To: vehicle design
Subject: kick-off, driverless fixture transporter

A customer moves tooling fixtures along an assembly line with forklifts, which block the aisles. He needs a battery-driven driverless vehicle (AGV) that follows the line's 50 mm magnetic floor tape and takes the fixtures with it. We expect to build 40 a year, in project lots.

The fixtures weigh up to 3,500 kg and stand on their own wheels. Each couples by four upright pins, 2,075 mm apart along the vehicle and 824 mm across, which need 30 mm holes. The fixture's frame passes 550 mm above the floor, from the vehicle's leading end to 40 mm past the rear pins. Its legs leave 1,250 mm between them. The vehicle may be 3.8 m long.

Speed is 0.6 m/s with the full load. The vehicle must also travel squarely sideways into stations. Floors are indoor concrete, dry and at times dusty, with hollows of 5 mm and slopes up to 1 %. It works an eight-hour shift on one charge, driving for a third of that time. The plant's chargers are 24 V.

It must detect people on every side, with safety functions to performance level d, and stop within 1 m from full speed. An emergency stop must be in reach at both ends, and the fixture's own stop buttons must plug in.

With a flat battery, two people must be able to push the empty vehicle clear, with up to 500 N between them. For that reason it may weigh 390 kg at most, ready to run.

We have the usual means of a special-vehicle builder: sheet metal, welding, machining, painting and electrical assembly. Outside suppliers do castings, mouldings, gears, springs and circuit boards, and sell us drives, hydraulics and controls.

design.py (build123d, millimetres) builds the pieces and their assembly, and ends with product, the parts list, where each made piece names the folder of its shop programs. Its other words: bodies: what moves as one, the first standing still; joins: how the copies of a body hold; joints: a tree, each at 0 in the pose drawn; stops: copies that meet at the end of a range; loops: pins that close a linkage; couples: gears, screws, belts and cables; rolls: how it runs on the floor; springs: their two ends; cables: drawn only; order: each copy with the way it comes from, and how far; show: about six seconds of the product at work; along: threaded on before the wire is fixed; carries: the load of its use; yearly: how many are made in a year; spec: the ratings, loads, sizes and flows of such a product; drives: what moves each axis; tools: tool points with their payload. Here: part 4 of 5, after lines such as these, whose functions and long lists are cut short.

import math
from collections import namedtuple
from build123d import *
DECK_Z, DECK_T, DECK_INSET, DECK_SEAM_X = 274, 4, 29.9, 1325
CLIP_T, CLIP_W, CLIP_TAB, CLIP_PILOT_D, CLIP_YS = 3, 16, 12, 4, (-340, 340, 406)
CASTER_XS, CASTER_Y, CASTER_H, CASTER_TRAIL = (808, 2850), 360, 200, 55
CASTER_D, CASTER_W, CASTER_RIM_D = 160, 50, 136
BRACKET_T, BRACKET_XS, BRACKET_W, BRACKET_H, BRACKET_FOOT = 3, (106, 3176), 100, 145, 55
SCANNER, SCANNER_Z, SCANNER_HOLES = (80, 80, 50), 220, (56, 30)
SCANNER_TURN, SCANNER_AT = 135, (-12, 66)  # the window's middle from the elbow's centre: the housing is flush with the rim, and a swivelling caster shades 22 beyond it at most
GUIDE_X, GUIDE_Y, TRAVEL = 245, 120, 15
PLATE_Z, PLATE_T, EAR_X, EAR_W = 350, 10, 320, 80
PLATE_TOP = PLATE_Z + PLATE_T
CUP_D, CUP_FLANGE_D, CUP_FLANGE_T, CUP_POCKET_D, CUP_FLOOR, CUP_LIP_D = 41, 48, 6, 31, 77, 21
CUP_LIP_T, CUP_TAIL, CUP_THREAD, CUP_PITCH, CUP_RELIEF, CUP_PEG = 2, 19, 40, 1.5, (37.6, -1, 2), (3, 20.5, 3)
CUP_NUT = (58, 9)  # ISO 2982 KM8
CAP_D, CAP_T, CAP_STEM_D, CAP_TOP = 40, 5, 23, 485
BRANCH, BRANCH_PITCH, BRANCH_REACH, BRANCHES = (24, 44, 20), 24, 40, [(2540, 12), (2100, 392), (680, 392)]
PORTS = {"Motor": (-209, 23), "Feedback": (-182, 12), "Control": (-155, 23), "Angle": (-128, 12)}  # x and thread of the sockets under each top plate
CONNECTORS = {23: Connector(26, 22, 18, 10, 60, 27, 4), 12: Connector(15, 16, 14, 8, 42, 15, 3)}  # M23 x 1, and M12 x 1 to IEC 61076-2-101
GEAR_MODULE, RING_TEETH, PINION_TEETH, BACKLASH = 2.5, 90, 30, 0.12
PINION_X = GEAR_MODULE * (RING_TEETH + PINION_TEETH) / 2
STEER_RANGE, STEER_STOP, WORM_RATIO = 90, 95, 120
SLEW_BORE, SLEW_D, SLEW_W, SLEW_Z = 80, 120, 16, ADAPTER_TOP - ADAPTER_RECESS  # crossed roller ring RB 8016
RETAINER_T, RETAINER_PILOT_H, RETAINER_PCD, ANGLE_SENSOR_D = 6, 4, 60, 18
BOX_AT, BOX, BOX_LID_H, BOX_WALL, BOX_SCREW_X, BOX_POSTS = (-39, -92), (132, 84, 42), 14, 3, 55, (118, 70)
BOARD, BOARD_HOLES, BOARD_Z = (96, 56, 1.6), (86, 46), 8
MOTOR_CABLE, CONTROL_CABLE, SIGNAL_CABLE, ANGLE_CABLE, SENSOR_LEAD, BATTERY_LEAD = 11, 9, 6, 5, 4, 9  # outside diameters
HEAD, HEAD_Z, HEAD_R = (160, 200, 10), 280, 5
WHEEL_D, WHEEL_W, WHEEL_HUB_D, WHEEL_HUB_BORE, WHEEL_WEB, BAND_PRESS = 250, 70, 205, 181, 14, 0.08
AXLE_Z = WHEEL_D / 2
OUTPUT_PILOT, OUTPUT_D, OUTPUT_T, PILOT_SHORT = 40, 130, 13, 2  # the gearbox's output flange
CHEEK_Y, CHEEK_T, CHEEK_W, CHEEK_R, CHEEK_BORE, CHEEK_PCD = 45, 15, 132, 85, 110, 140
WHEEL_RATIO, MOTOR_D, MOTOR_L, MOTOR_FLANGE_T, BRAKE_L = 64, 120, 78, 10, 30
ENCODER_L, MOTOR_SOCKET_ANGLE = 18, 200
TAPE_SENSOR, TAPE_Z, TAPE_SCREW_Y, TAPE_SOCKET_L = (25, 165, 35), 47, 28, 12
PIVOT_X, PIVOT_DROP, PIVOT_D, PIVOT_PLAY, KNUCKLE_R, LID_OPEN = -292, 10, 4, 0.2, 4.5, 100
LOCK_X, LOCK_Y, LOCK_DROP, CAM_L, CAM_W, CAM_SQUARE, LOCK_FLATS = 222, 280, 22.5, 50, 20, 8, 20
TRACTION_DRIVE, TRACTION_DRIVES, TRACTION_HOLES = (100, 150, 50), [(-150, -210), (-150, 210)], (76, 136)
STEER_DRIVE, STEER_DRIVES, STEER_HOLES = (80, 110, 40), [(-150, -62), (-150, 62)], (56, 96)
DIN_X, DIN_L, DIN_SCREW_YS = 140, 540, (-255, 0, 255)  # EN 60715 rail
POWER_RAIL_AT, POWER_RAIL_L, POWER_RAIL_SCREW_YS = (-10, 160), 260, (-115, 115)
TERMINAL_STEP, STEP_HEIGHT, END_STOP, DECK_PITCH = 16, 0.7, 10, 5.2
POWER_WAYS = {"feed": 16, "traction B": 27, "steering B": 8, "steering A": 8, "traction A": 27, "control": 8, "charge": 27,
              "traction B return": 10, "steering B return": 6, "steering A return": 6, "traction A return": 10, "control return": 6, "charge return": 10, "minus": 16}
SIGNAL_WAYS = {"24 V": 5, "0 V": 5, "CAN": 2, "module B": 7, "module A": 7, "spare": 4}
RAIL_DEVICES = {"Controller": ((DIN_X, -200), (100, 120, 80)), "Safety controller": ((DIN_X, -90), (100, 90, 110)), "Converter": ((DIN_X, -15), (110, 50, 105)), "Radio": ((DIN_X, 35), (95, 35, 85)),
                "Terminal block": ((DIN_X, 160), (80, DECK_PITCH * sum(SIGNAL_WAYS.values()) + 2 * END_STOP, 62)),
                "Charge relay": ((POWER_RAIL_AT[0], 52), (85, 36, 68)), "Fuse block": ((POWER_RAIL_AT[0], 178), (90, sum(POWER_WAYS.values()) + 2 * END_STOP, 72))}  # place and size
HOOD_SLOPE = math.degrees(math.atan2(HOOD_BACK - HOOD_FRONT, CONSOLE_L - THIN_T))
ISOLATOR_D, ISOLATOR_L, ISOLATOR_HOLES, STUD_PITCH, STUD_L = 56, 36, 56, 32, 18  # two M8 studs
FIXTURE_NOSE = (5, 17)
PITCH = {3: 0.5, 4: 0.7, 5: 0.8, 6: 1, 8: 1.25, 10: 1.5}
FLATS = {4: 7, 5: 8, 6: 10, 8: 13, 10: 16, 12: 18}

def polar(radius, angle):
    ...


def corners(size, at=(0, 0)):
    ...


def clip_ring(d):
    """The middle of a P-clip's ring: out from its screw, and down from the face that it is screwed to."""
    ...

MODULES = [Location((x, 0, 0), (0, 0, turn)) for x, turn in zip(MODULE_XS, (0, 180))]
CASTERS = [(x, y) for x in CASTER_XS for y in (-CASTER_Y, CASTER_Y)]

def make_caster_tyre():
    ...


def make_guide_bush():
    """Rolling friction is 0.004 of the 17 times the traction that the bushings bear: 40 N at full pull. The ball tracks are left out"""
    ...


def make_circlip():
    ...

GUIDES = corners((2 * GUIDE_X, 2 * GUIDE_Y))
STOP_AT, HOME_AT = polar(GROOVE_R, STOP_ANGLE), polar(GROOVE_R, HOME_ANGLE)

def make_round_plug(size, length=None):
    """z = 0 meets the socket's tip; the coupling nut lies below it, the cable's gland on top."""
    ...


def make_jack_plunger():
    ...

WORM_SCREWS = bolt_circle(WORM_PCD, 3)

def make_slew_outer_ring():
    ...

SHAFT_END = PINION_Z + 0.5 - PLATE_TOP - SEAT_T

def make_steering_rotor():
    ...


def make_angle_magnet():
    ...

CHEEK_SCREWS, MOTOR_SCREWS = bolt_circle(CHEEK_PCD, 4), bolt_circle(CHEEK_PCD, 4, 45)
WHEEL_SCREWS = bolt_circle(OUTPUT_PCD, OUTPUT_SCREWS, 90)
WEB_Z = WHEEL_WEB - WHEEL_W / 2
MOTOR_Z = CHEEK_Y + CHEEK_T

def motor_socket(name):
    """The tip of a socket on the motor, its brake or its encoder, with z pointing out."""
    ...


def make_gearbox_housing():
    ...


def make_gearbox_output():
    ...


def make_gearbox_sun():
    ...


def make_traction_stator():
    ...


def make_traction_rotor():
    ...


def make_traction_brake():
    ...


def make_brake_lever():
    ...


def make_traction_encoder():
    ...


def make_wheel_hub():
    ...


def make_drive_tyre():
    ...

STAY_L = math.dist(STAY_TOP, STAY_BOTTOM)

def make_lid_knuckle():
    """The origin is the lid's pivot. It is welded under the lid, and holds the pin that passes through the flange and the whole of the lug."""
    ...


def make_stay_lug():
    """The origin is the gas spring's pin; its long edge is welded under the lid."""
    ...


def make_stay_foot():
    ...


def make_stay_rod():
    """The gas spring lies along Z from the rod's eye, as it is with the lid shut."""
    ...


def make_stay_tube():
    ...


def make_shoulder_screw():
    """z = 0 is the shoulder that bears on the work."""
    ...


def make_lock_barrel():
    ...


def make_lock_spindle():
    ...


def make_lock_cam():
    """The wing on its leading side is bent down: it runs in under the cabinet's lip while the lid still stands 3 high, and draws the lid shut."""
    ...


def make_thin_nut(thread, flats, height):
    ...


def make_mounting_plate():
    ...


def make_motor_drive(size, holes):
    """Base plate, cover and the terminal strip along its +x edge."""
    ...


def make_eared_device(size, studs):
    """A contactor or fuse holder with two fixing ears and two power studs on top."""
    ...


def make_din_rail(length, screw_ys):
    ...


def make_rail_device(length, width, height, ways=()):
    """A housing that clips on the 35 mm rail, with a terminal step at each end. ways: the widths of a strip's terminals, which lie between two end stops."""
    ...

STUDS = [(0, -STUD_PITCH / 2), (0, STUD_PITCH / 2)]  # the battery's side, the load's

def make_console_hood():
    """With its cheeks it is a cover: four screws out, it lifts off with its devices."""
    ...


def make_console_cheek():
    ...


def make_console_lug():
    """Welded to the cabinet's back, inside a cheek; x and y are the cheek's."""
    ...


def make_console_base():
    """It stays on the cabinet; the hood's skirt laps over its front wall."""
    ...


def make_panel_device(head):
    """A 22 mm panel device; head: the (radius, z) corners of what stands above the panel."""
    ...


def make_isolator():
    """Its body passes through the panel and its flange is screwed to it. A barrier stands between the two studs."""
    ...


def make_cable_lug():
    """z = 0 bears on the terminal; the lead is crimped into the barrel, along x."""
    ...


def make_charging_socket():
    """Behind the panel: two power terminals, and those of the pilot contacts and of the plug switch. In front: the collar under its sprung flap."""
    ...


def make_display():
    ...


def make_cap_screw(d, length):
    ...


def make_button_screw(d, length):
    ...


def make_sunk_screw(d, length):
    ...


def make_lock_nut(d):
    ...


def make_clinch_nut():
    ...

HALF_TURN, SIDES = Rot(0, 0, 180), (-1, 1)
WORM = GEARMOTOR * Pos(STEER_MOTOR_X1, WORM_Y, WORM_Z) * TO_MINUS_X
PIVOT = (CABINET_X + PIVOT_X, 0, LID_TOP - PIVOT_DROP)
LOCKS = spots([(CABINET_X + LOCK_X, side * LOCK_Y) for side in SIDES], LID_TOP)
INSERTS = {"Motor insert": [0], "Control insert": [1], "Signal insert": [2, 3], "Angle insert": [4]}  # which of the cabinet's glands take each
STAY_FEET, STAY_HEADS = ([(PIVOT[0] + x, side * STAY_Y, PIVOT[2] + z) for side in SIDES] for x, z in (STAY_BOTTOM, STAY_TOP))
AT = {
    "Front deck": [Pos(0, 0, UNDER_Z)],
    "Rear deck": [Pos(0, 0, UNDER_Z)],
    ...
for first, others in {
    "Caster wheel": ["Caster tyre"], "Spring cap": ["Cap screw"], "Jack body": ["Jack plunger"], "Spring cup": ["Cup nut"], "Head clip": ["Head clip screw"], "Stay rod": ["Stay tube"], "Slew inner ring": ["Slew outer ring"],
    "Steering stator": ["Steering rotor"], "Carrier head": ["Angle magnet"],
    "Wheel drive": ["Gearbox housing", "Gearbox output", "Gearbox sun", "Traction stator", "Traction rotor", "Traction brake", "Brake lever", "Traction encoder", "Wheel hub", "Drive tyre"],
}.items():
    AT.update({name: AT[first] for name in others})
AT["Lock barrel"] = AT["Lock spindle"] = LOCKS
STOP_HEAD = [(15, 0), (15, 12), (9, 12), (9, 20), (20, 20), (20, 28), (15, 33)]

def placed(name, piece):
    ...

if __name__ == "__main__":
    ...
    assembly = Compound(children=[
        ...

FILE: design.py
        *placed("Lid knuckle", make_lid_knuckle()),  # Lid knuckle
        *placed("Stay lug", make_stay_lug()),  # Stay lug
        *placed("Stay foot", make_stay_foot()),  # Stay foot
        *placed("Stay screw", make_button_screw(5, 12)),  # Stay screw
        *placed("Stay rod", make_stay_rod()),  # Stay rod
        *placed("Stay tube", make_stay_tube()),  # Stay tube
        *placed("Stay pin", make_shoulder_screw()),  # Stay pin
        *placed("Lock cam", make_lock_cam()),  # Lock cam
        *placed("Lock nut", make_thin_nut(22, 27, 5)),  # Lock nut
        *placed("Cam screw", make_button_screw(5, 10)),  # Cam screw
        *placed("Mounting plate", make_mounting_plate()),  # Mounting plate
        *placed("Plate screw", make_button_screw(5, 12)),  # Plate screw
        *placed("Traction drive", make_motor_drive(TRACTION_DRIVE, TRACTION_HOLES)),  # Traction drive
        *placed("Steering drive", make_motor_drive(STEER_DRIVE, STEER_HOLES)),  # Steering drive
        *placed("Contactor", make_eared_device((62, 52, 75), 34)),  # Contactor
        *placed("Main fuse", make_eared_device((90, 40, 30), 62)),  # Main fuse
        *placed("Fuse screw", make_cap_screw(4, 12)),  # Fuse screw
        *placed("Fuse nut", make_lock_nut(4)),  # Fuse nut
        *placed("Mounting rail", make_din_rail(DIN_L, DIN_SCREW_YS)),  # Mounting rail
        *placed("Power rail", make_din_rail(POWER_RAIL_L, POWER_RAIL_SCREW_YS)),  # Power rail
        *placed("Device screw", make_cap_screw(4, 10)),  # Device screw
        *placed("Rail screw", make_cap_screw(4, 6)),  # Rail screw
        *placed("Controller", make_rail_device(*RAIL_DEVICES["Controller"][1])),  # Controller
        *placed("Safety controller", make_rail_device(*RAIL_DEVICES["Safety controller"][1])),  # Safety controller
        *placed("Converter", make_rail_device(*RAIL_DEVICES["Converter"][1])),  # Converter
        *placed("Radio", make_rail_device(*RAIL_DEVICES["Radio"][1])),  # Radio
        *placed("Terminal block", make_rail_device(*RAIL_DEVICES["Terminal block"][1], [DECK_PITCH] * sum(SIGNAL_WAYS.values()))),  # Terminal block
        *placed("Fuse block", make_rail_device(*RAIL_DEVICES["Fuse block"][1], list(POWER_WAYS.values()))),  # Fuse block
        *placed("Charge relay", make_rail_device(*RAIL_DEVICES["Charge relay"][1])),  # Charge relay
        *placed("Console base", make_console_base()),  # Console base
        *placed("Console hood", make_console_hood()),  # Console hood
        *placed("Console cheek", make_console_cheek()),  # Console cheek
        *placed("Console lug", make_console_lug()),  # Console lug
        *placed("Cheek screw", make_button_screw(5, 8)),  # Cheek screw
        *placed("Clinch nut", make_clinch_nut()),  # Clinch nut
        *placed("Console screw", make_button_screw(5, 8)),  # Console screw
        *placed("Stop button", make_panel_device(STOP_HEAD)),  # Stop button
        *placed("Push button", make_panel_device([(15, 0), (15, 16), (12, 18), (11, 22)])),  # Push button
        *placed("Isolator", make_isolator()),  # Isolator
        *placed("Cable lug", make_cable_lug()),  # Cable lug
        *placed("Charge lug", make_cable_lug()),  # Charge lug
        *placed("Stud nut", make_thin_nut(8, FLATS[8], 6.8)),  # Stud nut
        *placed("Charging socket", make_charging_socket()),  # Charging socket
        *placed("Flange screw", make_button_screw(4, 16)),  # Flange screw
        *placed("Flange nut", make_lock_nut(4)),  # Flange nut
        *placed("Fixture socket", make_panel_device([(15, 0), (15, FIXTURE_NOSE[0]), (6, FIXTURE_NOSE[0]), (6, FIXTURE_NOSE[1])])),  # Fixture socket
        *placed("Bridge plug", make_round_plug(12, 30)),  # Bridge plug
        *placed("Sounder", make_panel_device([(15, 0), (15, 12), (13, 14)])),  # Sounder
        *placed("Panel nut", make_thin_nut(22, 27, 5)),  # Panel nut
        *placed("Display", make_display()),  # Display
        *placed("Caster tyre", make_caster_tyre()),  # Caster tyre
        *placed("Cap screw", make_sunk_screw(10, 60)),  # Cap screw
        *placed("Jack plunger", make_jack_plunger()),  # Jack plunger
        *placed("Guide bush", make_guide_bush()),  # Guide bush
        *placed("Circlip", make_circlip()),  # Circlip
        *placed("Slew outer ring", make_slew_outer_ring()),  # Slew outer ring
        *placed("Steering rotor", make_steering_rotor()),  # Steering rotor
        *placed("Angle magnet", make_angle_magnet()),  # Angle magnet
        *placed("Gearbox housing", make_gearbox_housing()),  # Gearbox housing
        *placed("Gearbox output", make_gearbox_output()),  # Gearbox output
        *placed("Gearbox sun", make_gearbox_sun()),  # Gearbox sun
        *placed("Traction stator", make_traction_stator()),  # Traction stator
        *placed("Traction rotor", make_traction_rotor()),  # Traction rotor
        *placed("Traction brake", make_traction_brake()),  # Traction brake
        *placed("Brake lever", make_brake_lever()),  # Brake lever
        *placed("Traction encoder", make_traction_encoder()),  # Traction encoder
        *placed("Wheel hub", make_wheel_hub()),  # Wheel hub
        *placed("Drive tyre", make_drive_tyre()),  # Drive tyre
        *placed("Lock barrel", make_lock_barrel()),  # Lock barrel
        *placed("Lock spindle", make_lock_spindle()),  # Lock spindle
    ])


# ================================================================ the product
def every(*names):
    return [f"{name}-{k + 1}" for name in names for k in range(len(AT[name]))]


def share(k, count, *names):
    """The k-th of count equal shares of each piece's copies: those of one module, caster or lock."""
    return [copy for name in names for size in [len(AT[name]) // count] for copy in every(name)[k * size:(k + 1) * size]]


def pairs(first, second, how):
    """Joins each copy of the first piece to the copy of the second that it stands on."""
    ones, others = every(first), every(second)
    return [[one, others[k * len(others) // len(ones)], how] for k, one in enumerate(ones)]


def made(name, material, finish):
    return {"folder": name.lower().replace(" ", "_"), "material": material, "finish": finish}


def thread(d, start, end, male=False, pitch=None):
    return {"male": male, "d": d, "pitch": pitch or PITCH[d], "from": list(start), "to": list(end)}


def tapped(d, points, z0, z1):
    return [thread(d, (x, y, z0), (x, y, z1)) for x, y in points]


def unit(what, material, finish, grams, *threads):
    return {"bought": what, "material": material, "finish": finish, "grams": grams, **({"threads": list(threads)} if threads else {})}


def panel_device(what, finish, grams, *threads):
    return unit(what, "PA6-GF30", finish, grams, thread(22, (0, 0, 0), (0, 0, -42), True, 1), *threads)


def socket_thread(size, tip):
    """The thread that a plug is screwed onto, back from the socket's tip."""
    return thread(size, tip.position, (tip * Pos(0, 0, -CONNECTORS[size].grip - 2)).position, True, 1)


def round_socket(what, size, grams):
    return unit(f"keyed panel socket M{size}, {what}", "brass C360", "nickel", grams, thread(size, (0, 0, 0), (0, 0, CONNECTORS[size].nose), True, 1))


def round_plug(what, size, grams):
    return unit(f"keyed plug M{size}, {what}", "zinc", "nickel", grams, thread(size, (0, 0, -CONNECTORS[size].grip), (0, 0, 0), pitch=1))


def put(copies, way, travel):
    return {"put": copies, "from": list(way), "travel": travel}


WHITE, BLACK, ZINC, GREEN = "#e4e4dc paint", "#232426 paint", "zinc steel", "#17602f paint"
GREY_PLASTIC, BLACK_PLASTIC = "#b9bcb8 plastic", "#1c1c1e plastic"
S235, DC01, C45, ALUMINIUM, FREE_CUTTING = "mild steel S235", "steel DC01", "steel C45", "aluminium 6061-T6", "free-cutting steel 11SMnPb30"
CASTER = "swivel castor 160 x 50, polyurethane on aluminium, plate 135 x 110"
JACK = "flat hydraulic cylinder, bore 38, 30 mm stroke, spring return"
GAS_SPRING = "gas spring 6/15, 150 N, 120 stroke, 300 long, with eyes"
SLEWING_RING = "crossed roller bearing RB 8016 UU, 80 x 120 x 16"
STEERING_UNIT = "worm gearbox 120:1 with DC motor 24 V 90 W and encoder"
WHEEL_GEARBOX = "planetary wheel gearbox 64:1, 200 Nm, sealed, with wheel bearings"
TRACTION_MOTOR = "brushless motor 24 V 500 W 2950 rpm with thermistor, absolute encoder (BiSS-C) and spring brake set to 1.2 Nm"
ANGLE_SENSOR = "safety Hall angle sensor M18, 24 V, PL d, two separate channels with opposed 4-20 mA loops, with magnet screw"
HOME_SENSOR = "flush inductive sensor M12, 24 V, 2 mm range, with angled plug"
INSERT_OF = {"Motor": "6 poles, 30 A, 60 A peak", "Control": "19 poles, three of them 10 A", "Feedback": "8 poles, screened", "Angle": "5 poles, screened"}
SAFETY_SCANNER, LOCK = "safety laser scanner 24 V 6 W, 270 degrees, 4 m protective field, with a socket to link a second one", "quarter-turn cabinet lock, double bit"

MADE = [
    *[(name, S235, WHITE) for name in ("Front deck", "Rear deck", "Side tube", "End tube", "Handle tube", "Handle plug", "End post", "Gusset", "Cross member", "Socket", "Cabinet post", "Cabinet rail", "Hinge lug", "Stay lug",
                                       "Scanner hanger", "Lid knuckle", "Console lug", "Stop post")],
    *[(name, S235, BLACK) for name in ("Caster block", "Front plough", "Rear plough", "Deck bracket", "Bay frame", "Battery tray", "Support bar", "Bar tie", "Jack foot", "Top plate", "Guide boss", "Bay bar")],
    ("Port bracket", DC01, BLACK),
    *[(name, S235, ZINC) for name in ("Gearmotor seat", "Pinion washer", "Carrier head", "Carrier cheek", "Carrier side", "Carrier arch", "Lock cam", "Stay foot")],
    *[(name, DC01, WHITE) for name in ("Cabinet", "Cabinet front", "Cabinet back", "Lid", "Console base", "Console hood", "Console cheek")],
    *[(name, C45, "blackened steel") for name in ("Slew hub", "Slew retainer", "Ring gear", "Pinion")],
    *[(name, FREE_CUTTING, ZINC) for name in ("Spring cap", "Spring cup")],
    *[(name, "acetal (POM)", BLACK_PLASTIC) for name in ("Battery packer", "Cabinet pad")],
    ("Guide rod", "hardened shaft steel", "chrome"), ("Spring", "spring steel", ZINC), ("Slew adapter", ALUMINIUM, "aluminium"), ("Hub cap", ALUMINIUM, "aluminium"),
    ("Wheel hub", ALUMINIUM, BLACK), ("Sensor arm", "aluminium 5052-H32", "aluminium"), ("Mounting plate", "aluminium 5052-H32", "aluminium"), ("Module board", "FR4", "green"),
]
STANDARD = {
    "Caster bolt": "ISO4017 M10x25", "Caster washer": "ISO7089 M10", "Caster nut": "ISO7040 M10", "Deck screw": "ISO7380 M6x16", "Deck nut": "ISO7040 M6",
    "Scanner screw": "ISO4762 M5x12", "Bay screw": "ISO7380 M8x20", "Bay nut": "ISO7040 M8", "Tray screw": "ISO7380 M6x16", "Tray nut": "ISO7040 M6",
    "Packer screw": "ISO7380 M6x20", "Bar bolt": "ISO4017 M10x70", "Bar nut": "ISO7040 M10", "Rod screw": "ISO10642 M10x25", "Cap screw": "ISO10642 M10x60",
    "Jack screw": "ISO4762 M6x10", "Pump bolt": "ISO4017 M8x30", "Pump nut": "ISO7040 M8", "Stop pin": "ISO2338 10x26", "Hub screw": "ISO10642 M8x25",
    "Retainer screw": "ISO10642 M6x16", "Sensor nut": "ISO4035 M12x1", "Seat washer": "ISO7089 M8", "Seat bolt": "ISO4017 M8x16", "Worm screw": "ISO10642 M5x16",
    "Pinion screw": "ISO4762 M6x16", "Box screw": "ISO4762 M4x10", "Board screw": "ISO7380 M3x8", "Junction lid screw": "ISO7380 M4x20", "Ring screw": "ISO10642 M8x25",
    "Head dowel": "ISO2338 8x18", "Head screw": "ISO4762 M8x20", "Gearbox screw": "ISO4762 M8x25", "Motor screw": "ISO4762 M8x35", "Wheel screw": "ISO4762 M8x25",
    "Hub cap screw": "ISO7380 M6x25", "Arm screw": "ISO4762 M6x12", "Tape screw": "ISO4762 M5x35", "Cabinet bolt": "ISO4017 M8x45", "Cabinet nut": "ISO7040 M8",
    "Standoff": "STANDOFF M5x12", "Antenna nut": "ISO4032 M6", "Hinge pin": "ISO2338 4x16", "Cam screw": "ISO7380 M5x10", "Plate screw": "ISO7380 M5x12",
    "Device screw": "ISO4762 M4x10", "Clinch nut": "CLINCH M5", "Console screw": "ISO7380 M5x8", "Rail screw": "ISO4762 M4x6", "Stay screw": "ISO7380 M5x12", "Tape nut": "ISO7040 M5",
    "Frame clip screw": "TAPPING 4.8x13", "Plate clip screw": "ISO7380 M5x12", "Head clip screw": "ISO7380 M5x12", "Fuse screw": "ISO4762 M4x12", "Fuse nut": "ISO10511 M4",
    "Block bolt": "ISO4017 M10x25", "Block nut": "ISO7040 M10", "Jack bolt": "ISO4017 M8x16", "Cheek screw": "ISO7380 M5x8",
    "Lead clip screw": "ISO7380 M5x16", "Lead clip nut": "ISO7040 M5", "Port screw": "ISO7380 M5x10", "Flange screw": "ISO7380 M4x16", "Flange nut": "ISO10511 M4", "Stud nut": "ISO4032 M8",
}
UNITS = {
    "Elbow": unit("weld elbow EN 10253, 90 deg, 60.3 x 2.9", S235, WHITE, 490),
    "Caster plate": unit(CASTER, S235, ZINC, 900),
    "Caster fork": unit(CASTER, S235, ZINC, 1200),
    "Caster wheel": unit(CASTER, ALUMINIUM, "#8d9092 paint", 800),
    "Caster tyre": unit(CASTER, "TPU", "#d9a815 plastic", 330),
    "Scanner": unit(SAFETY_SCANNER, ALUMINIUM, BLACK, 650, *[thread(5, (0, y, z), (10, y, z)) for y, z in corners(SCANNER_HOLES)]),
    "Scanner window": unit(SAFETY_SCANNER, "PC", BLACK_PLASTIC, 150),
    "Grommet": unit("cable grommet 20 x 4", "rubber EPDM", "black rubber", 3),
    "Battery": unit("lead traction battery 12 V 120 Ah, 350 x 175 x 290", "PP", "#34373a plastic", 33000),
    "Pole clamp": unit("battery pole clamp", "brass CW617N", "brass", 100),
    "Bar washer": unit("large washer ISO 7093, 10.5 x 30", S235, ZINC, 12),
    "Guide bush": unit("self-aligning linear ball bushing ISO 10285, 20 x 32 x 45, sealed, 4400 N static", "bearing steel 100Cr6", "steel", 65),
    "Circlip": unit("internal circlip DIN 472, 32 x 1.2", "spring steel", "blackened steel", 2) | {"flexible": True},
    "Cup nut": unit("self-locking slotted nut M40 x 1.5, 58 x 9", C45, "blackened steel", 85, thread(CUP_THREAD, (0, 0, 0), (0, 0, -CUP_NUT[1]), pitch=CUP_PITCH)),
    "Deck trim": unit("edge protector for 4 mm plate", "rubber EPDM", "black rubber", 6),
    "Twin trim": unit("edge protector for 4 mm plate", "rubber EPDM", "black rubber", 8),
    "Wall trim": unit("edge protector for sheet to 2 mm", "rubber EPDM", "black rubber", 9),
    "Window trim": unit("edge protector for sheet to 2 mm", "rubber EPDM", "black rubber", 40),
    **{name: unit("rubber-lined P-clip DIN 3016, 28.5 x 16", DC01, ZINC, 16) for name in ("Frame clip", "Trunk clip")},
    **{name: unit("rubber-lined P-clip DIN 3016, 20 x 16", DC01, ZINC, 12) for name in ("Plate clip", "Head clip", "Twin clip")},
    **{name: unit("rubber-lined P-clip DIN 3016, 9 x 16", DC01, ZINC, 7) for name in ("Lead clip", "Stop clip")},
    **{f"{name} socket": round_socket(INSERT_OF[name], size, {23: 60, 12: 18}[size]) for name, (_, size) in PORTS.items()},
    **{f"M{size} socket nut": unit(f"panel nut M{size} x 1", "brass C360", "nickel", grams, thread(size, (0, 0, 0), (0, 0, CONNECTORS[size].nut), pitch=1)) for size, grams in ((23, 7), (12, 2))},
    **{f"{name} plug": round_plug(INSERT_OF[name], size, {23: 110, 12: 28}[size]) for name, (_, size) in PORTS.items()},
    "Stator plug": round_plug(INSERT_OF["Motor"], 23, 110),
    "Encoder plug": round_plug(INSERT_OF["Feedback"], 12, 28),
    "Brake plug": round_plug("4 poles, T-coded", 12, 28),
    "Tape plug": round_plug("5 poles, screened", 12, 28),
    "Bridge plug": round_plug("8 poles, both stop channels bridged", 12, 15),
    "Hose branch": unit("hydraulic Y-piece G1/4 with three hose ends", S235, ZINC, 190),
    "Stay rod": unit(GAS_SPRING, C45, "chrome", 45),
    "Stay tube": unit(GAS_SPRING, S235, BLACK, 75),
    "Stay pin": unit("shoulder screw ISO 7379, 6 x 6, M5", "alloy steel 42CrMo4", "blackened steel", 5, thread(5, (0, 0, 0), (0, 0, -9.5), True)),
    "Jack body": unit(JACK, C45, GREEN, 980),
    "Jack plunger": unit(JACK, C45, "blackened steel", 320),
    "Hand pump": unit("hydraulic hand pump 0.7 l, with release valve, and relief valve set to 15 bar", "cast iron", GREEN, 5500),
    "Slew inner ring": unit(SLEWING_RING, "bearing steel 100Cr6", "steel", 320),
    "Slew outer ring": unit(SLEWING_RING, "bearing steel 100Cr6", "steel", 380),
    "Angle sensor": unit(ANGLE_SENSOR, "brass C360", "nickel", 45, thread(ANGLE_SENSOR_D, (0, 0, 0), (0, 0, 36), True, 1)),
    "Angle nut": unit("sensor lock nut M18 x 1", "brass C360", "nickel", 8, thread(ANGLE_SENSOR_D, (0, 0, 0), (0, 0, 4), pitch=1)),
    "Angle magnet": unit("magnet screw M10 for a Hall angle sensor", "brass C360", "brass", 12, thread(10, (0, 0, 0), (0, 0, HEAD[2]), True)),
    "Home sensor": unit(HOME_SENSOR, "brass C360", "nickel", 35, thread(12, (0, 0, 0), (0, 0, 80), True, 1)),
    "Sensor plug": unit(HOME_SENSOR, "TPU", BLACK_PLASTIC, 12),
    "Worm housing": unit(STEERING_UNIT, "aluminium A380", "aluminium", 900, *tapped(5, WORM_SCREWS, 0, 15)),
    "Worm wheel": unit(STEERING_UNIT, C45, "steel", 650, thread(6, (0, 0, SHAFT_END), (0, 0, SHAFT_END + 16))),
    "Steering stator": unit(STEERING_UNIT, DC01, ZINC, 1400),
    "Steering rotor": unit(STEERING_UNIT, C45, "steel", 800),
    "Key": unit("parallel key DIN 6885 A, 6 x 6 x 28", C45, "steel", 7),
    "Junction box": unit("junction box 132 x 84 x 56", "ABS", GREY_PLASTIC, 100, *tapped(3, corners(BOARD_HOLES), BOARD_Z, 1), *tapped(4, corners(BOX_POSTS), BOX[2], BOX[2] - 14)),
    "Junction lid": unit("lid with seal for a junction box 132 x 84", "ABS", GREY_PLASTIC, 50),
    **{name: unit("cable gland M16 x 1.5", "PA6", GREY_PLASTIC, 8, thread(16, (0, 0, 0), (0, 0, -10), True, 1.5)) for name in ("Box gland", "Scanner gland", "Stop gland")},
    **{name: unit("gland lock nut M16 x 1.5", "PA6", GREY_PLASTIC, 2, thread(16, (0, 0, 0), (0, 0, 5), pitch=1.5)) for name in ("Box gland nut", "Scanner gland nut")},
    "Gearbox housing": unit(WHEEL_GEARBOX, C45, "blackened steel", 3300, *tapped(8, CHEEK_SCREWS + MOTOR_SCREWS, CHEEK_Y, CHEEK_Y - 14)),
    "Gearbox output": unit(WHEEL_GEARBOX, C45, "steel", 2100, *tapped(8, WHEEL_SCREWS, WEB_Z, WEB_Z + OUTPUT_T), thread(6, (0, 0, PILOT_SHORT - WHEEL_W / 2), (0, 0, PILOT_SHORT + 14 - WHEEL_W / 2))),
    "Gearbox sun": unit(WHEEL_GEARBOX, C45, "steel", 150),
    "Traction stator": unit(TRACTION_MOTOR, ALUMINIUM, BLACK, 3100, socket_thread(23, motor_socket("Motor"))),
    "Traction rotor": unit(TRACTION_MOTOR, C45, "steel", 1400),
    "Traction brake": unit(TRACTION_MOTOR, C45, "blackened steel", 1100, socket_thread(12, motor_socket("Brake"))),
    "Brake lever": unit(TRACTION_MOTOR, S235, ZINC, 50),
    "Traction encoder": unit(TRACTION_MOTOR, "PC", BLACK_PLASTIC, 50, socket_thread(12, motor_socket("Feedback"))),
    "Drive tyre": unit("press-on band 250 x 70 x 205, siped high-grip rubber of 70 Shore A on a steel ring", S235, "#202022 plastic", 2400),
    "Tape sensor": unit("magnetic tape sensor 24 V 1 W, 165 mm, CAN", ALUMINIUM, "#9a9d9c paint", 250, socket_thread(12, Pos(-TAPE_SENSOR[0] / 2, 0, TAPE_SENSOR[2] / 2 + TAPE_SOCKET_L))),
    "Cabinet gland": unit("cable gland M25 x 1.5", "PA6", "#8f979a plastic", 25, thread(25, (0, 0, 0), (0, 0, -10), True, 1.5)),
    "Gland nut": unit("gland lock nut M25 x 1.5", "PA6", "#8f979a plastic", 4, thread(25, (0, 0, 0), (0, 0, 6), pitch=1.5)),
    **{name: unit(f"sealing insert for an M25 gland, one {d} mm cable", "rubber NBR", "black rubber", 3) for name, d in zip(INSERTS, (MOTOR_CABLE, CONTROL_CABLE, SIGNAL_CABLE, ANGLE_CABLE))},
    "Twin insert": unit("sealing insert for an M16 gland, two 4 mm cables", "rubber NBR", "black rubber", 1),
    "Lead insert": unit("sealing insert for an M16 gland, one 4 mm cable", "rubber NBR", "black rubber", 1),
    "Conduit fitting": unit("conduit gland M32 x 1.5 for NW 23", "PA6", BLACK_PLASTIC, 22, thread(32, (0, 0, 0), (0, 0, -10), True, 1.5)),
    "Fitting nut": unit("gland lock nut M32 x 1.5", "PA6", BLACK_PLASTIC, 5, thread(32, (0, 0, 0), (0, 0, 7), pitch=1.5)),

    "Antenna": unit("rod antenna 2.4 GHz with bulkhead stud", "ABS", BLACK_PLASTIC, 30, thread(6, (0, 0, 0), (0, 0, -10), True)),
    "Lid seal": unit("self-adhesive soft foam seal 12 x 28", "foam", "black rubber", 110),
    "Lock barrel": unit(LOCK, "zinc", BLACK, 45, thread(22, (0, 0, 0), (0, 0, -20), True, 1)),
    "Lock spindle": unit(LOCK, "zinc", BLACK, 20, thread(5, (0, 0, 0.2 - LOCK_DROP - BRACKET_T), (0, 0, 10 - LOCK_DROP))),
    **{name: unit("panel nut M22 x 1", "brass C360", "nickel", 10, thread(22, (0, 0, 0), (0, 0, 5), pitch=1)) for name in ("Lock nut", "Panel nut", "End stop nut")},
    "Traction drive": unit("brushless motor drive 24 V, 30 A, 60 A peak, BiSS-C input, CAN, own logic supply, safe torque off", ALUMINIUM, "#2b4f8e paint", 650),
    "Steering drive": unit("DC motor drive 24 V, 6 A, 15 A peak, CAN, own logic supply", ALUMINIUM, "#2b4f8e paint", 280),
    "Contactor": unit("DC contactor 24 V 125 A with two normally open auxiliary contacts and a mirror contact", "PBT-GF30 V0", BLACK_PLASTIC, 430),
    "Main fuse": unit("covered fuse holder with strip fuse 100 A 32 V", "PBT-GF30 V0", BLACK_PLASTIC, 120),
    "Mounting rail": unit("mounting rail EN 60715, 35 x 7.5", "galvanised steel DX51D", ZINC, 190),
    "Power rail": unit("mounting rail EN 60715, 35 x 7.5", "galvanised steel DX51D", ZINC, 90),
    "Controller": unit("vehicle controller 24 V 8 W, CAN, 16 in, 12 out", "PC-ABS V0", "#55595e plastic", 450),
    "Safety controller": unit("modular safety controller 24 V 6 W, 20 safe inputs, 4 safe 4-20 mA inputs with loop supply, 8 safe outputs, speed monitor, CAN", "PC-ABS V0", "#e0b400 plastic", 500),
    "Converter": unit("DC/DC converter 24 V to 24 V 5 A", ALUMINIUM, "aluminium", 500),
    "Radio": unit("WLAN client 24 V 4 W", "PC-ABS V0", "#55595e plastic", 200),
    "Terminal block": unit("terminal strip, 30 double-deck terminals 2.5 mm2, 60 ways, with end stops", "PA6-GF30 V0", "#9a9d9c plastic", 380),
    "Fuse block": unit("power terminal strip, 125 A feed and minus, six returns, fuses 2 x 40 A, 35 A and 3 x 10 A, with end stops", "PA6-GF30 V0", "#9a9d9c plastic", 650),
    "Charge relay": unit("rail-mounted DC relay 24 V 63 A, normally open, coil 24 V 2 W with its diode", "PBT-GF30 V0", BLACK_PLASTIC, 200),
    "Stop button": panel_device("emergency stop button 22 mm, latching, two contacts 24 V", "#b81c1c plastic", 60),
    "End stop button": panel_device("emergency stop button 22 mm, latching, two contacts 24 V, sealed to IP67, with 5 m lead", "#b81c1c plastic", 60),
    "Fixture socket": panel_device("keyed socket M12, 8 poles, 24 V, for a 22 mm hole", BLACK_PLASTIC, 25, socket_thread(12, Pos(0, 0, FIXTURE_NOSE[1]))),
    "Push button": panel_device("push button 22 mm, 24 V", BLACK_PLASTIC, 30),
    "Isolator": unit("battery isolator switch 24 V 150 A, flange mounted, two M8 studs", "PA6-GF30 V0", "#b81c1c plastic", 230, *[thread(8, (x, y, -ISOLATOR_L), (x, y, -ISOLATOR_L - STUD_L), True) for x, y in STUDS]),
    "Cable lug": unit("crimp cable lug DIN 46235, 16 mm2, M8", "copper", "tin", 12),
    "Charge lug": unit("crimp cable lug DIN 46235, 6 mm2, M8", "copper", "tin", 8),
    "Charging socket": unit("charging socket 24 V 50 A with flap, two poles, two pilot contacts and a two-channel switch that the plug opens", "PA6-GF30 V0", BLACK_PLASTIC, 140),
    "Sounder": panel_device("sounder with flashing light 22 mm, 24 V 1 W", "#e08a00 plastic", 25),
    "Display": panel_device("operator display 24 V 4 W for a 22 mm hole", "#6f7376 plastic", 250),
}

pieces = {row[0]: made(*row) for row in MADE} | {name: {"bought": what, "finish": "steel" if what.startswith("ISO2338") else ZINC} for name, what in STANDARD.items()} | UNITS
pieces["Top plate"]["threads"] = [thread(12, (*HOME_AT, PLATE_T), (*HOME_AT, 0), pitch=1)]
pieces["Slew retainer"]["threads"] = [thread(ANGLE_SENSOR_D, (0, 0, RETAINER_T + RETAINER_PILOT_H), (0, 0, 0), pitch=1)]
pieces["Spring cup"]["threads"] = [thread(CUP_THREAD, (0, 0, -CUP_TAIL), (0, 0, CUP_RELIEF[1]), True, CUP_PITCH)]

X, Y, Z = (1, 0, 0), (0, 1, 0), (0, 0, 1)
BACK, NEAR, BELOW = (-1, 0, 0), (0, -1, 0), (0, 0, -1)
bodies, joints, couples, stops, drives, springs, wheels, loops = {"frame": ["Rear deck-1"]}, [], [], [], [], [], [], []
PORT_SOCKETS, PORT_PLUGS = ([f"{name} {half}" for name in PORTS] for half in ("socket", "plug"))
PORT_NUTS, MOTOR_PLUGS = [f"M{size} socket nut" for size in CONNECTORS], ["Stator plug", "Brake plug", "Encoder plug"]


def add_joint(name, kind, on, copies, at, axis, **more):
    bodies[name] = copies
    joints.append({"name": name, "type": kind, "on": on, "moves": name, "at": list(at), "axis": list(axis), **more})


def in_module(m, x, y, z):
    return tuple((MODULES[m] * Pos(x, y, z)).position)


def bushes(m):
    """A module's upper bushes, and its lower ones."""
    return share(m, 4, "Guide bush"), share(m + 2, 4, "Guide bush")


def module_way(m, way):
    return tuple(v * (1 - 2 * m) for v in way[:2]) + (way[2],)


for m, tag in enumerate("AB"):
    n, lift, steer, wheel, pinion = m + 1, f"suspension {tag}", f"steering {tag}", f"wheel {tag}", f"pinion {tag}"
    add_joint(lift, "slide", "frame", share(m, 2, "Top plate", "Guide boss", "Spring cup", "Cup nut", "Circlip", "Plate clip", "Trunk clip", "Plate clip screw", "Stop pin", "Slew hub", "Hub screw", "Slew inner ring", "Slew retainer", "Retainer screw",
                                            "Angle sensor", "Angle nut", "Home sensor", "Sensor nut", "Sensor plug", "Gearmotor seat", "Seat washer", "Seat bolt", "Worm housing", "Worm screw", "Steering stator",
                                            "Junction box", "Box screw", "Box gland", "Lead insert", "Box gland nut", "Module board", "Board screw", "Junction lid", "Junction lid screw",
                                            "Port bracket", "Port screw", *PORT_SOCKETS, *PORT_NUTS, *PORT_PLUGS) + [f"Twin insert-{n}"] + sum(bushes(m), []),
              in_module(m, 0, 0, PLATE_Z), Z, range=[-TRAVEL, TRAVEL])  # the wheel follows hollows and humps in the floor
    add_joint(steer, "hinge", lift, share(m, 2, "Ring gear", "Slew outer ring", "Slew adapter", "Ring screw", "Head dowel", "Carrier head", "Angle magnet", "Head screw", "Carrier cheek", "Carrier side",
                                          "Carrier arch", "Gearbox housing", "Gearbox screw", "Traction stator", "Traction brake", "Brake lever", "Traction encoder", "Motor screw", "Sensor arm",
                                          "Arm screw", "Tape sensor", "Tape screw", "Tape nut", "Head clip", "Head clip screw", *MOTOR_PLUGS, "Tape plug"),
              in_module(m, 0, 0, SLEW_Z + SLEW_W / 2), Z, range=[-STEER_RANGE, STEER_RANGE])
    add_joint(wheel, "hinge", steer, share(m, 2, "Gearbox output", "Wheel hub", "Drive tyre", "Wheel screw", "Hub cap", "Hub cap screw"), in_module(m, 0, 0, AXLE_Z), Y)
    add_joint(f"traction rotor {tag}", "hinge", steer, share(m, 2, "Traction rotor", "Gearbox sun"), in_module(m, 0, MOTOR_Z, AXLE_Z), Y)
    add_joint(pinion, "hinge", lift, share(m, 2, "Worm wheel", "Key", "Pinion", "Pinion washer", "Pinion screw"), in_module(m, PINION_X, 0, PLATE_TOP), Z)
    add_joint(f"steering rotor {tag}", "hinge", lift, share(m, 2, "Steering rotor"), (MODULES[m] * WORM).position, X)
    couples += [
        {"follows": pinion, "drive": steer, "ratio": -RING_TEETH / PINION_TEETH, "between": [f"Pinion-{n}", f"Ring gear-{n}"]},
        {"follows": f"steering rotor {tag}", "drive": pinion, "ratio": WORM_RATIO, "between": [f"Steering rotor-{n}", f"Worm wheel-{n}"], "unit": True},
        {"follows": f"traction rotor {tag}", "drive": wheel, "ratio": WHEEL_RATIO, "between": [f"Gearbox sun-{n}", f"Gearbox output-{n}"], "unit": True},
    ]
    drives += [
        {"joint": steer, "by": [f"Steering stator-{n}", f"Steering rotor-{n}"], "rated": 49, "peak": 98, "speed": 45},  # 0.32 Nm x 120 x 3, worm 45 %, spur 95 %
        {"joint": wheel, "by": [f"Traction stator-{n}", f"Traction rotor-{n}"], "rated": 92, "peak": 184, "speed": 275, "brake": True},  # 1.6 Nm x 64 at 90 %; 0.6 m/s
    ]
    wheels.append([wheel, f"Drive tyre-{n}"])
    stops += [{"joint": lift, "at": TRAVEL, "between": [share(m, 2, "Spring cup")[0], share(m, 2, "Spring cap")[0]]},
              {"joint": lift, "at": -TRAVEL, "between": [f"Top plate-{n}", share(m, 2, "Jack plunger")[0]]}]
    springs += [{"copy": copy, "from": [lift, in_module(m, x, y, PLATE_Z + CUP_FLOOR)], "to": ["frame", in_module(m, x, y, CAP_TOP - CAP_T)]} for copy, (x, y) in zip(share(m, 2, "Spring"), GUIDES)]
    for k, (plunger, body) in enumerate(zip(share(m, 2, "Jack plunger"), share(m, 2, "Jack body"))):
        name = f"jack {tag}{k + 1}"
        add_joint(name, "slide", "frame", [plunger], AT["Jack body"][2 * m + k].position, Z, range=[0, 2 * TRAVEL], after={lift: TRAVEL}, holds_by="load")
        stops += [{"joint": name, "at": end, "between": [plunger, body]} for end in (0, 2 * TRAVEL)]
for k, (x, y) in enumerate(CASTERS):
    add_joint(f"swivel {k + 1}", "hinge", "frame", share(k, 4, "Caster fork"), (x, y, 180), Z)
    add_joint(f"caster {k + 1}", "hinge", f"swivel {k + 1}", share(k, 4, "Caster wheel", "Caster tyre"), (x + CASTER_TRAIL, y, CASTER_D / 2), Y)
    wheels.append([f"caster {k + 1}", f"Caster tyre-{k + 1}"])
add_joint("lid", "hinge", "frame", every("Lid", "Lid knuckle", "Hinge pin", "Lock barrel", "Lock nut", "Stay lug") + every("Stay pin")[2:], PIVOT, NEAR, range=[0, LID_OPEN], after={"lock 1": 90, "lock 2": 90}, holds_by="hand")
for k, (foot, head) in enumerate(zip(STAY_FEET, STAY_HEADS), 1):
    add_joint(f"stay {k}", "hinge", "frame", [f"Stay rod-{k}"], foot, Y)
    add_joint(f"stay stroke {k}", "slide", f"stay {k}", [f"Stay tube-{k}"], foot, [(b - a) / STAY_L for a, b in zip(foot, head)])
    loops.append({"between": [f"stay stroke {k}", "lid"], "at": list(head), "axis": list(Y)})
stops.append({"joint": "lid", "at": LID_OPEN, "between": ["Stay tube-1", "Stay rod-1"]})
for k, lock in enumerate(LOCKS):
    add_joint(f"lock {k + 1}", "hinge", "lid", share(k, 2, "Lock spindle", "Lock cam", "Cam screw"), lock.position, Z, range=[0, 90], holds_by=[f"Lock spindle-{k + 1}", f"Lock barrel-{k + 1}"])

# Frame and carriers are MAG-welded, cabinet and console TIG-welded, all in fixtures and before the coat. Screws in the modules' tapped holes get thread locker.
joins = [
    ["Front deck-1", "Rear deck-1", "weld"], ["Front deck-1", "End tube-1", "weld"], ["Rear deck-1", "End tube-2", "weld"],
    *[[deck, tube, "weld"] for deck in every("Front deck", "Rear deck") for tube in every("Side tube")],
    *[[f"Elbow-{k + 1}", tube, "weld"] for k in range(4) for tube in (f"Side tube-{k % 2 + 1}", f"End tube-{k // 2 + 1}")],
    *[[copy, "Front deck-1" if at.position.X < DECK_SEAM_X else "Rear deck-1", "weld"] for name in ("Cross member", "Socket", "Cabinet post", "Gusset", "Scanner hanger") for copy, at in zip(every(name), AT[name])],
    *pairs("Cabinet post", "Cabinet rail", "weld"), *pairs("Gusset", "End post", "weld"), *pairs("End post", "Handle tube", "weld"),
    *[[post, "End tube-2", "weld"] for post in every("End post")], *[[post, "End tube-1", "weld"] for post in every("Stop post")], ["Bay bar-1", "Bay frame-1", "weld"],
    *[[f"Elbow-{k + 5}", other, "weld"] for k in range(2) for other in ("Handle tube-1", f"Handle plug-{k + 1}")],
    *[join for name in ("Carrier cheek", "Carrier side", "Carrier arch") for join in pairs(name, "Carrier head", "weld")],
    *pairs("Carrier side", "Carrier cheek", "weld"), *pairs("Carrier side", "Carrier arch", "weld"),
    *[join for name in ("Cabinet front", "Cabinet back", "Hinge lug") for join in pairs(name, "Cabinet", "weld")],
    *pairs("Console cheek", "Console hood", "weld"), *pairs("Console lug", "Cabinet back", "weld"),
    *pairs("Stay lug", "Lid", "weld"), *pairs("Lid knuckle", "Lid", "weld"), *pairs("Guide rod", "Support bar", "press"), *pairs("Stop pin", "Top plate", "press"),
    *pairs("Head dowel", "Slew adapter", "press"), *pairs("Hinge pin", "Lid knuckle", "press"), *pairs("Standoff", "Cabinet", "press"), *pairs("Clinch nut", "Console base", "press"),
    *[[insert, every("Cabinet gland")[k], "press"] for name, ks in INSERTS.items() for insert, k in zip(every(name), ks)],  # squeezed by the gland's nut
    *[[insert, gland, "press"] for insert, gland in zip(every("Lead insert", "Twin insert"), every("Box gland")[2::4] + every("Box gland")[::4] + every("Stop gland"))],
    *pairs("Drive tyre", "Wheel hub", "press"),  # on a knurl; the band's bore is sold 0.3 under its seat and is drawn stretched
    *[[branch, "Front deck-1" if x < DECK_SEAM_X else "Rear deck-1", "rests"] for branch, (x, _) in zip(every("Hose branch"), BRANCHES)],  # its three hoses keep it in place
    *pairs("Battery", "Battery tray", "rests"), *pairs("Pole clamp", "Battery", "clamp"), *pairs("Lid seal", "Cabinet", "glue"),
    *[join for name, ((x, _), _) in RAIL_DEVICES.items() for join in pairs(name, "Mounting rail" if x == DIN_X else "Power rail", "snap")],
]


def module_steps(m):
    """A module is built on the bench, from its top plate down to the wheel. It takes its two bars with it onto the deck, and is itself the jig that spaces them until their nuts are tight."""
    def of(*names):
        return share(m, 2, *names)

    def step(names, way, travel):
        return put(of(*names.split(", ")), module_way(m, way), travel)

    tag, bars = "AB"[m], (2 * m, 2 * m + 1)
    return [
        {"group": f"carrier {tag}", "steps": [{"put": of("Carrier head")}, step("Carrier cheek", BELOW, 30), step("Carrier arch", BELOW, 30),
                                              *[put([side], module_way(m, way), 30) for side, way in zip(of("Carrier side"), (BACK, X))], step("Angle magnet", BELOW, 280)]},
        {"group": f"gearmotor {tag}", "steps": [{"put": of("Worm housing", "Worm wheel", "Steering stator", "Steering rotor")}, step("Gearmotor seat", BELOW, 70), step("Worm screw", BELOW, 70),
                                                put(of("Key"), module_way(m, (*polar(1, 180 / PINION_TEETH), 0)), 70)]},
        {"group": f"home sensor {tag}", "steps": [{"put": of("Home sensor", "Sensor plug")}, step("Sensor nut", BELOW, 30)]},
        {"group": f"retainer {tag}", "steps": [{"put": of("Slew retainer")}, step("Angle sensor", Z, 50), step("Angle nut", Z, 40)]},
        {"group": f"wheel {tag}", "steps": [{"put": of("Wheel hub")}, step("Drive tyre", Y, 90)]},
        {"group": f"adapter {tag}", "steps": [{"put": of("Slew adapter")}, step("Head clip", Z, 30), step("Head clip screw", Z, 30)]},
        *[{"group": f"bar {k + 1}", "steps": [{"put": share(k, 4, "Support bar")}, *[put([rod], Z, 40) for rod in share(k, 4, "Guide rod")], put(share(k, 4, "Rod screw"), BELOW, 40)]} for k in bars],
        {"group": f"module {tag}", "steps": [
            {"put": of("Top plate")}, step("Guide boss", Z, 20), step("Spring cup", Z, 110), step("Cup nut", BELOW, 30), *[put(four, BELOW, 110) for four in bushes(m)], step("Circlip", BELOW, 20),
            step("Stop pin", Z, 40), step("Plate clip, Trunk clip", BELOW, 40), step("Plate clip screw", BELOW, 40),
            step("Slew hub", BELOW, 40), step("Hub screw", Z, 40), step("Ring gear", BELOW, 70), step("Slew inner ring, Slew outer ring", BELOW, 40),
            put([f"@retainer {tag}"], BELOW, 50), step("Retainer screw", BELOW, 30), put([f"@adapter {tag}"], BELOW, 30), step("Ring screw", BELOW, 40), step("Head dowel", BELOW, 30),
            put([f"@gearmotor {tag}"], Z, 130), step("Seat washer", Z, 110), step("Seat bolt", Z, 120), step("Pinion", BELOW, 80), step("Pinion washer", BELOW, 50), step("Pinion screw", BELOW, 60),
            put([f"@home sensor {tag}"], Z, 120),
            step("Junction box", Z, 110), step("Box screw", Z, 110), step("Module board", Z, 110), step("Board screw", Z, 110),
            *[put(of("Box gland")[2 * k:2 * k + 2], module_way(m, way), 20) for k, way in enumerate((BACK, X))],
            put([f"Twin insert-{m + 1}"], module_way(m, BACK), 20), step("Lead insert", X, 20),
            *[{"put": of("Box gland nut")[2 * k:2 * k + 2], "path": [list(module_way(m, (x, 0, 0))), [0, 0, 100]]} for k, x in enumerate((12, -12))], step("Junction lid", Z, 70), step("Junction lid screw", Z, 80),
            put([f"@carrier {tag}"], BELOW, 30), step("Head screw", BELOW, 270),
            step("Gearbox housing, Gearbox output, Gearbox sun", NEAR, 220), step("Gearbox screw", Y, 130),
            step("Traction stator, Traction rotor, Traction brake, Brake lever, Traction encoder", Y, 130), step("Motor screw", Y, 160),
            put([f"@wheel {tag}"], module_way(m, NEAR), 200), step("Wheel screw", NEAR, 150), step("Hub cap", NEAR, 130), step("Hub cap screw", NEAR, 140),
            step("Sensor arm", BACK, 140), step("Arm screw", BACK, 140), step("Tape sensor", BACK, 140), step("Tape screw", BACK, 140),
            {"put": of("Tape nut"), "path": [list(module_way(m, (12, 0, 0))), [0, 0, -60]]},
            put(of(*MOTOR_PLUGS), module_way(m, (math.cos(math.radians(MOTOR_SOCKET_ANGLE)), 0, -math.sin(math.radians(MOTOR_SOCKET_ANGLE)))), 90),
            {"put": of("Tape plug"), "path": [[0, 0, 12], list(module_way(m, (-60, 0, 0)))]},
            step("Port bracket", BELOW, 50), step("Port screw", BELOW, 50),
            *[{"put": of(*names), "path": [list(module_way(m, (0, y, 0))), [0, 0, -45], list(module_way(m, (-110, 0, 0)))]} for names, y in ((PORT_SOCKETS, -24), (PORT_NUTS[:1], 20), (PORT_NUTS[1:], 16))],
            *[put([f"@bar {k + 1}"], BELOW, 170) for k in bars], step("Spring", Z, 70), step("Spring cap", Z, 60), step("Cap screw", Z, 80)]},
        put([f"@module {tag}"], Z, 450),
        {"put": of(*PORT_PLUGS), "path": [list(module_way(m, (0, 14, 0))), [0, 0, -30], list(module_way(m, (0, 200, 0)))]},
    ]


def each_side(name, travel, ways=(NEAR, Y)):
    return [put(share(k, 2, name), way, travel) for k, way in enumerate(ways)]


def from_above(*names, travel=150):
    return [put(every(name), Z, travel) for name in names]


def from_below(*names, travel=150):
    return [put(every(name), BELOW, travel) for name in names]


def into_blocks(name, rise):
    """A caster's bolts and nuts come in from the nearer open end of its block."""
    return [{"put": every(name)[k::2], "path": [[0, 0, rise], [0, 26 * side, 0]]} for k, side in enumerate(SIDES)]


DESK_WAY = (math.sin(math.radians(HOOD_SLOPE)), 0, math.cos(math.radians(HOOD_SLOPE)))
order = [
    {"put": ["Rear deck-1"]}, put(["Front deck-1"], BACK, 30), *from_below("Cross member"), *from_above("Socket"), *each_side("Side tube", 80), *each_side("End tube", 80, (BACK, X)),
    put(every("Elbow")[:4], Z, 80), *from_above("Cabinet post", "Cabinet rail", "End post", "Handle tube"), put(every("Elbow")[4:], Z, 80), put(every("Handle plug"), BACK, 20), put(every("Gusset"), (-1, 0, 1), 30),
    *from_below("Scanner hanger", travel=90), *from_above("Stop post", travel=90),
    *[step for k, turn in enumerate((SCANNER_TURN, SCANNER_TURN + 180, -SCANNER_TURN, 180 - SCANNER_TURN)) for step in (
        put(share(k, 4, "Scanner", "Scanner window"), (*polar(1, turn), 0), 100), put(share(k, 4, "Scanner screw"), (*polar(-1, turn), 0), 30))],
    {"put": ["Front plough-1"], "path": [[0, -10, 0], [0, 0, -150]]}, *from_below("Rear plough"), put(every("Wall trim")[:2], X, 30),
    put(every("End stop button"), BACK, 90), put(every("End stop nut"), X, 90),
    *from_above("Deck bracket", "Deck screw", "Grommet", "Deck trim", "Twin trim", travel=40),
    {"put": every("Deck nut")[:4], "path": [[0, 0, -40], [-100, 0, 0]]}, put(every("Deck nut")[4:], BELOW, 280),
    *from_below("Caster block", travel=80), *into_blocks("Block bolt", -27), *from_above("Caster washer", "Caster nut", travel=40),
    *[put(share(k, 4, "Caster plate", "Caster fork", "Caster wheel", "Caster tyre"), BELOW, 60) for k in range(4)], *into_blocks("Caster bolt", -26), *into_blocks("Block nut", 17),
    {"group": "bay", "steps": [{"put": ["Bay frame-1"]}, *from_above("Bay bar", "Window trim", travel=80)]}, put(["@bay"], Z, 150),
    put(["Lead clip-4", "Twin clip-1"], NEAR, 40), put(every("Lead clip screw")[3:], NEAR, 40), {"put": every("Lead clip nut")[3:], "path": [[0, 15, 0], [0, 0, -80]]},
    *from_above("Bay screw"), *from_below("Bay nut"), *from_below("Frame clip", "Stop clip", "Frame clip screw", travel=250),
    {"group": "tray", "steps": [{"put": ["Battery tray-1"]}, *from_above("Battery packer"), *each_side("Packer screw", 60, (BACK, X))]},
    put(["@tray"], Z, 250), *from_above("Tray screw"), *from_below("Tray nut"),
    put(every("Lead clip")[:3], Z, 150), put(every("Lead clip screw")[:3], Z, 150), put(every("Lead clip nut")[:3], BELOW, 150),
    *[{"put": every(name), "path": [[20, 0, 0], [0, 0, -120]]} for name in ("Main fuse", "Fuse screw")], {"put": every("Fuse nut"), "path": [[-20, 0, 0], [0, 0, 150]]},
    *from_above("Jack foot"), *from_below("Jack screw", travel=40), put(every("Jack body", "Jack plunger"), Z, 150), put(every("Jack bolt")[::3], BACK, 30), put(every("Jack bolt")[1:3], X, 30),
    put(["Hand pump-1"], Z, 20), *from_above("Pump bolt", travel=40), *from_below("Pump nut", travel=30), *from_above("Hose branch", travel=40),
    *module_steps(0), *module_steps(1), *from_below("Bar tie", "Bar bolt", travel=90), *from_above("Bar washer", "Bar nut", travel=40),
    {"group": "console base", "steps": [{"put": ["Console base-1"]}, *[{"put": share(k, 2, "Clinch nut"), "path": [[x, 0, 0], [0, 0, 40]]} for k, x in enumerate((10, -10))]]},
    {"group": "console cover", "steps": [
        {"put": ["Console hood-1"]}, *each_side("Console cheek", 20),
        put(every("Stop button", "Push button", "Display"), DESK_WAY, 60), put(every("Panel nut")[:6], [-v for v in DESK_WAY], 45),
        put(every("Isolator", "Charging socket", "Sounder", "Fixture socket"), X, 70), put(every("Flange screw", "Bridge plug"), X, 40), put(every("Panel nut")[6:] + every("Flange nut"), BACK, 130),
        *[put(every(name), BACK, 100) for name in ("Cable lug", "Charge lug", "Stud nut")]]},
    {"group": "cabinet", "steps": [
        {"put": ["Cabinet-1"]}, put(["Cabinet front-1"], BACK, 50), put(["Cabinet back-1"], X, 50), put(every("Console lug"), X, 30), *from_above("Hinge lug"), put(["Wall trim-3"], X, 30),
        *from_below("Standoff", "Cabinet gland", *INSERTS, "Scanner gland", "Stop gland", "Conduit fitting", travel=40), put(["Twin insert-3"], BELOW, 40),
        *[{"put": nuts, "path": [[0, 0, 50], [0, -40 * side, 0], [0, 0, 170]]} for side, nuts in zip(SIDES, (every("Gland nut"), every("Scanner gland nut", "Fitting nut")))],
        put(["Antenna-1"], NEAR, 30), {"put": ["Antenna nut-1"], "path": [[0, 60, 0], [0, 0, 60]]},
        put(["@console base"], X, 30), {"put": every("Console screw")[:2], "path": [[-60, 0, 0], [0, 0, 200]]},
        put(["@console cover"], Z, 220), put(every("Console screw")[2:], X, 20), *each_side("Cheek screw", 20), *from_above("Lid seal")]},
    *from_above("Cabinet pad"), put(["@cabinet"], Z, 100), *from_above("Cabinet bolt", travel=320), *from_below("Cabinet nut", travel=60),
    {"group": "panel", "steps": [{"put": ["Mounting plate-1"]}, *from_above("Traction drive", "Steering drive", "Contactor", "Mounting rail", "Power rail", "Device screw", "Rail screw", *RAIL_DEVICES)]},
    put(["@panel"], Z, 250), *from_above("Plate screw", travel=250),
    {"group": "lid", "steps": [{"put": ["Lid-1"]}, *from_below("Stay lug", "Lid knuckle", travel=40), put(every("Lock barrel", "Lock spindle"), Z, 40), *from_below("Lock nut", "Lock cam", "Cam screw", travel=40),
                               *[step for k, inward in enumerate((Y, NEAR)) for step in (put(share(k, 2, "Stay rod", "Stay tube"), inward, 40), put(share(k, 2, "Stay foot"), BELOW, 40),
                                                                                         put(every("Stay pin")[k::2], inward, 40))]]},
    {"put": ["@lid"], "path": [[-14, 0, 0], [0, 0, 230]]}, *each_side("Hinge pin", 20), *from_below("Stay screw", travel=40),
    *from_above("Battery", travel=350), *from_above("Pole clamp"),
]


def cable(d, finish, *legs):
    """legs: a body's name, then the points that are fast to it, and so on."""
    through = []
    for leg in legs:
        if isinstance(leg, str):
            body = leg
        else:
            through.append([body, [round(v, 1) for v in leg]])
    return {"d": d, "finish": finish, "through": through}


def jumper(d, finish, start, end, over, *onward):
    """A wire in the cabinet from one terminal up to the height over, and down to the other, or to a gland and onward."""
    (x0, y0, z0), (x1, y1, z1) = start, end
    arch = [((1 - math.cos(math.radians(a))) / 2, math.sin(math.radians(a))) for a in range(0, 181, 30)]
    return cable(d, finish, "frame", *[(x0 + (x1 - x0) * s, y0 + (y1 - y0) * s, foot + (over - foot) * h) for s, h in arch for foot in [z0 if s < 0.5 else z1]], *onward)


def along(at, *zs):
    """Points on a placed piece's own z axis."""
    return [tuple((at * Pos(0, 0, z)).position) for z in zs]


def into_plug(tip, size):
    end = CONNECTORS[size].plug - CONNECTORS[size].grip
    return along(tip, end + 6, end)


def through_clip(at, d, way=1, aside=0):
    """The way through a P-clip's ring, along its x or against it."""
    reach, drop = clip_ring(d)
    return [tuple((at * Pos(way * side * CLIP_W / 2, reach, aside - drop)).position) for side in SIDES]
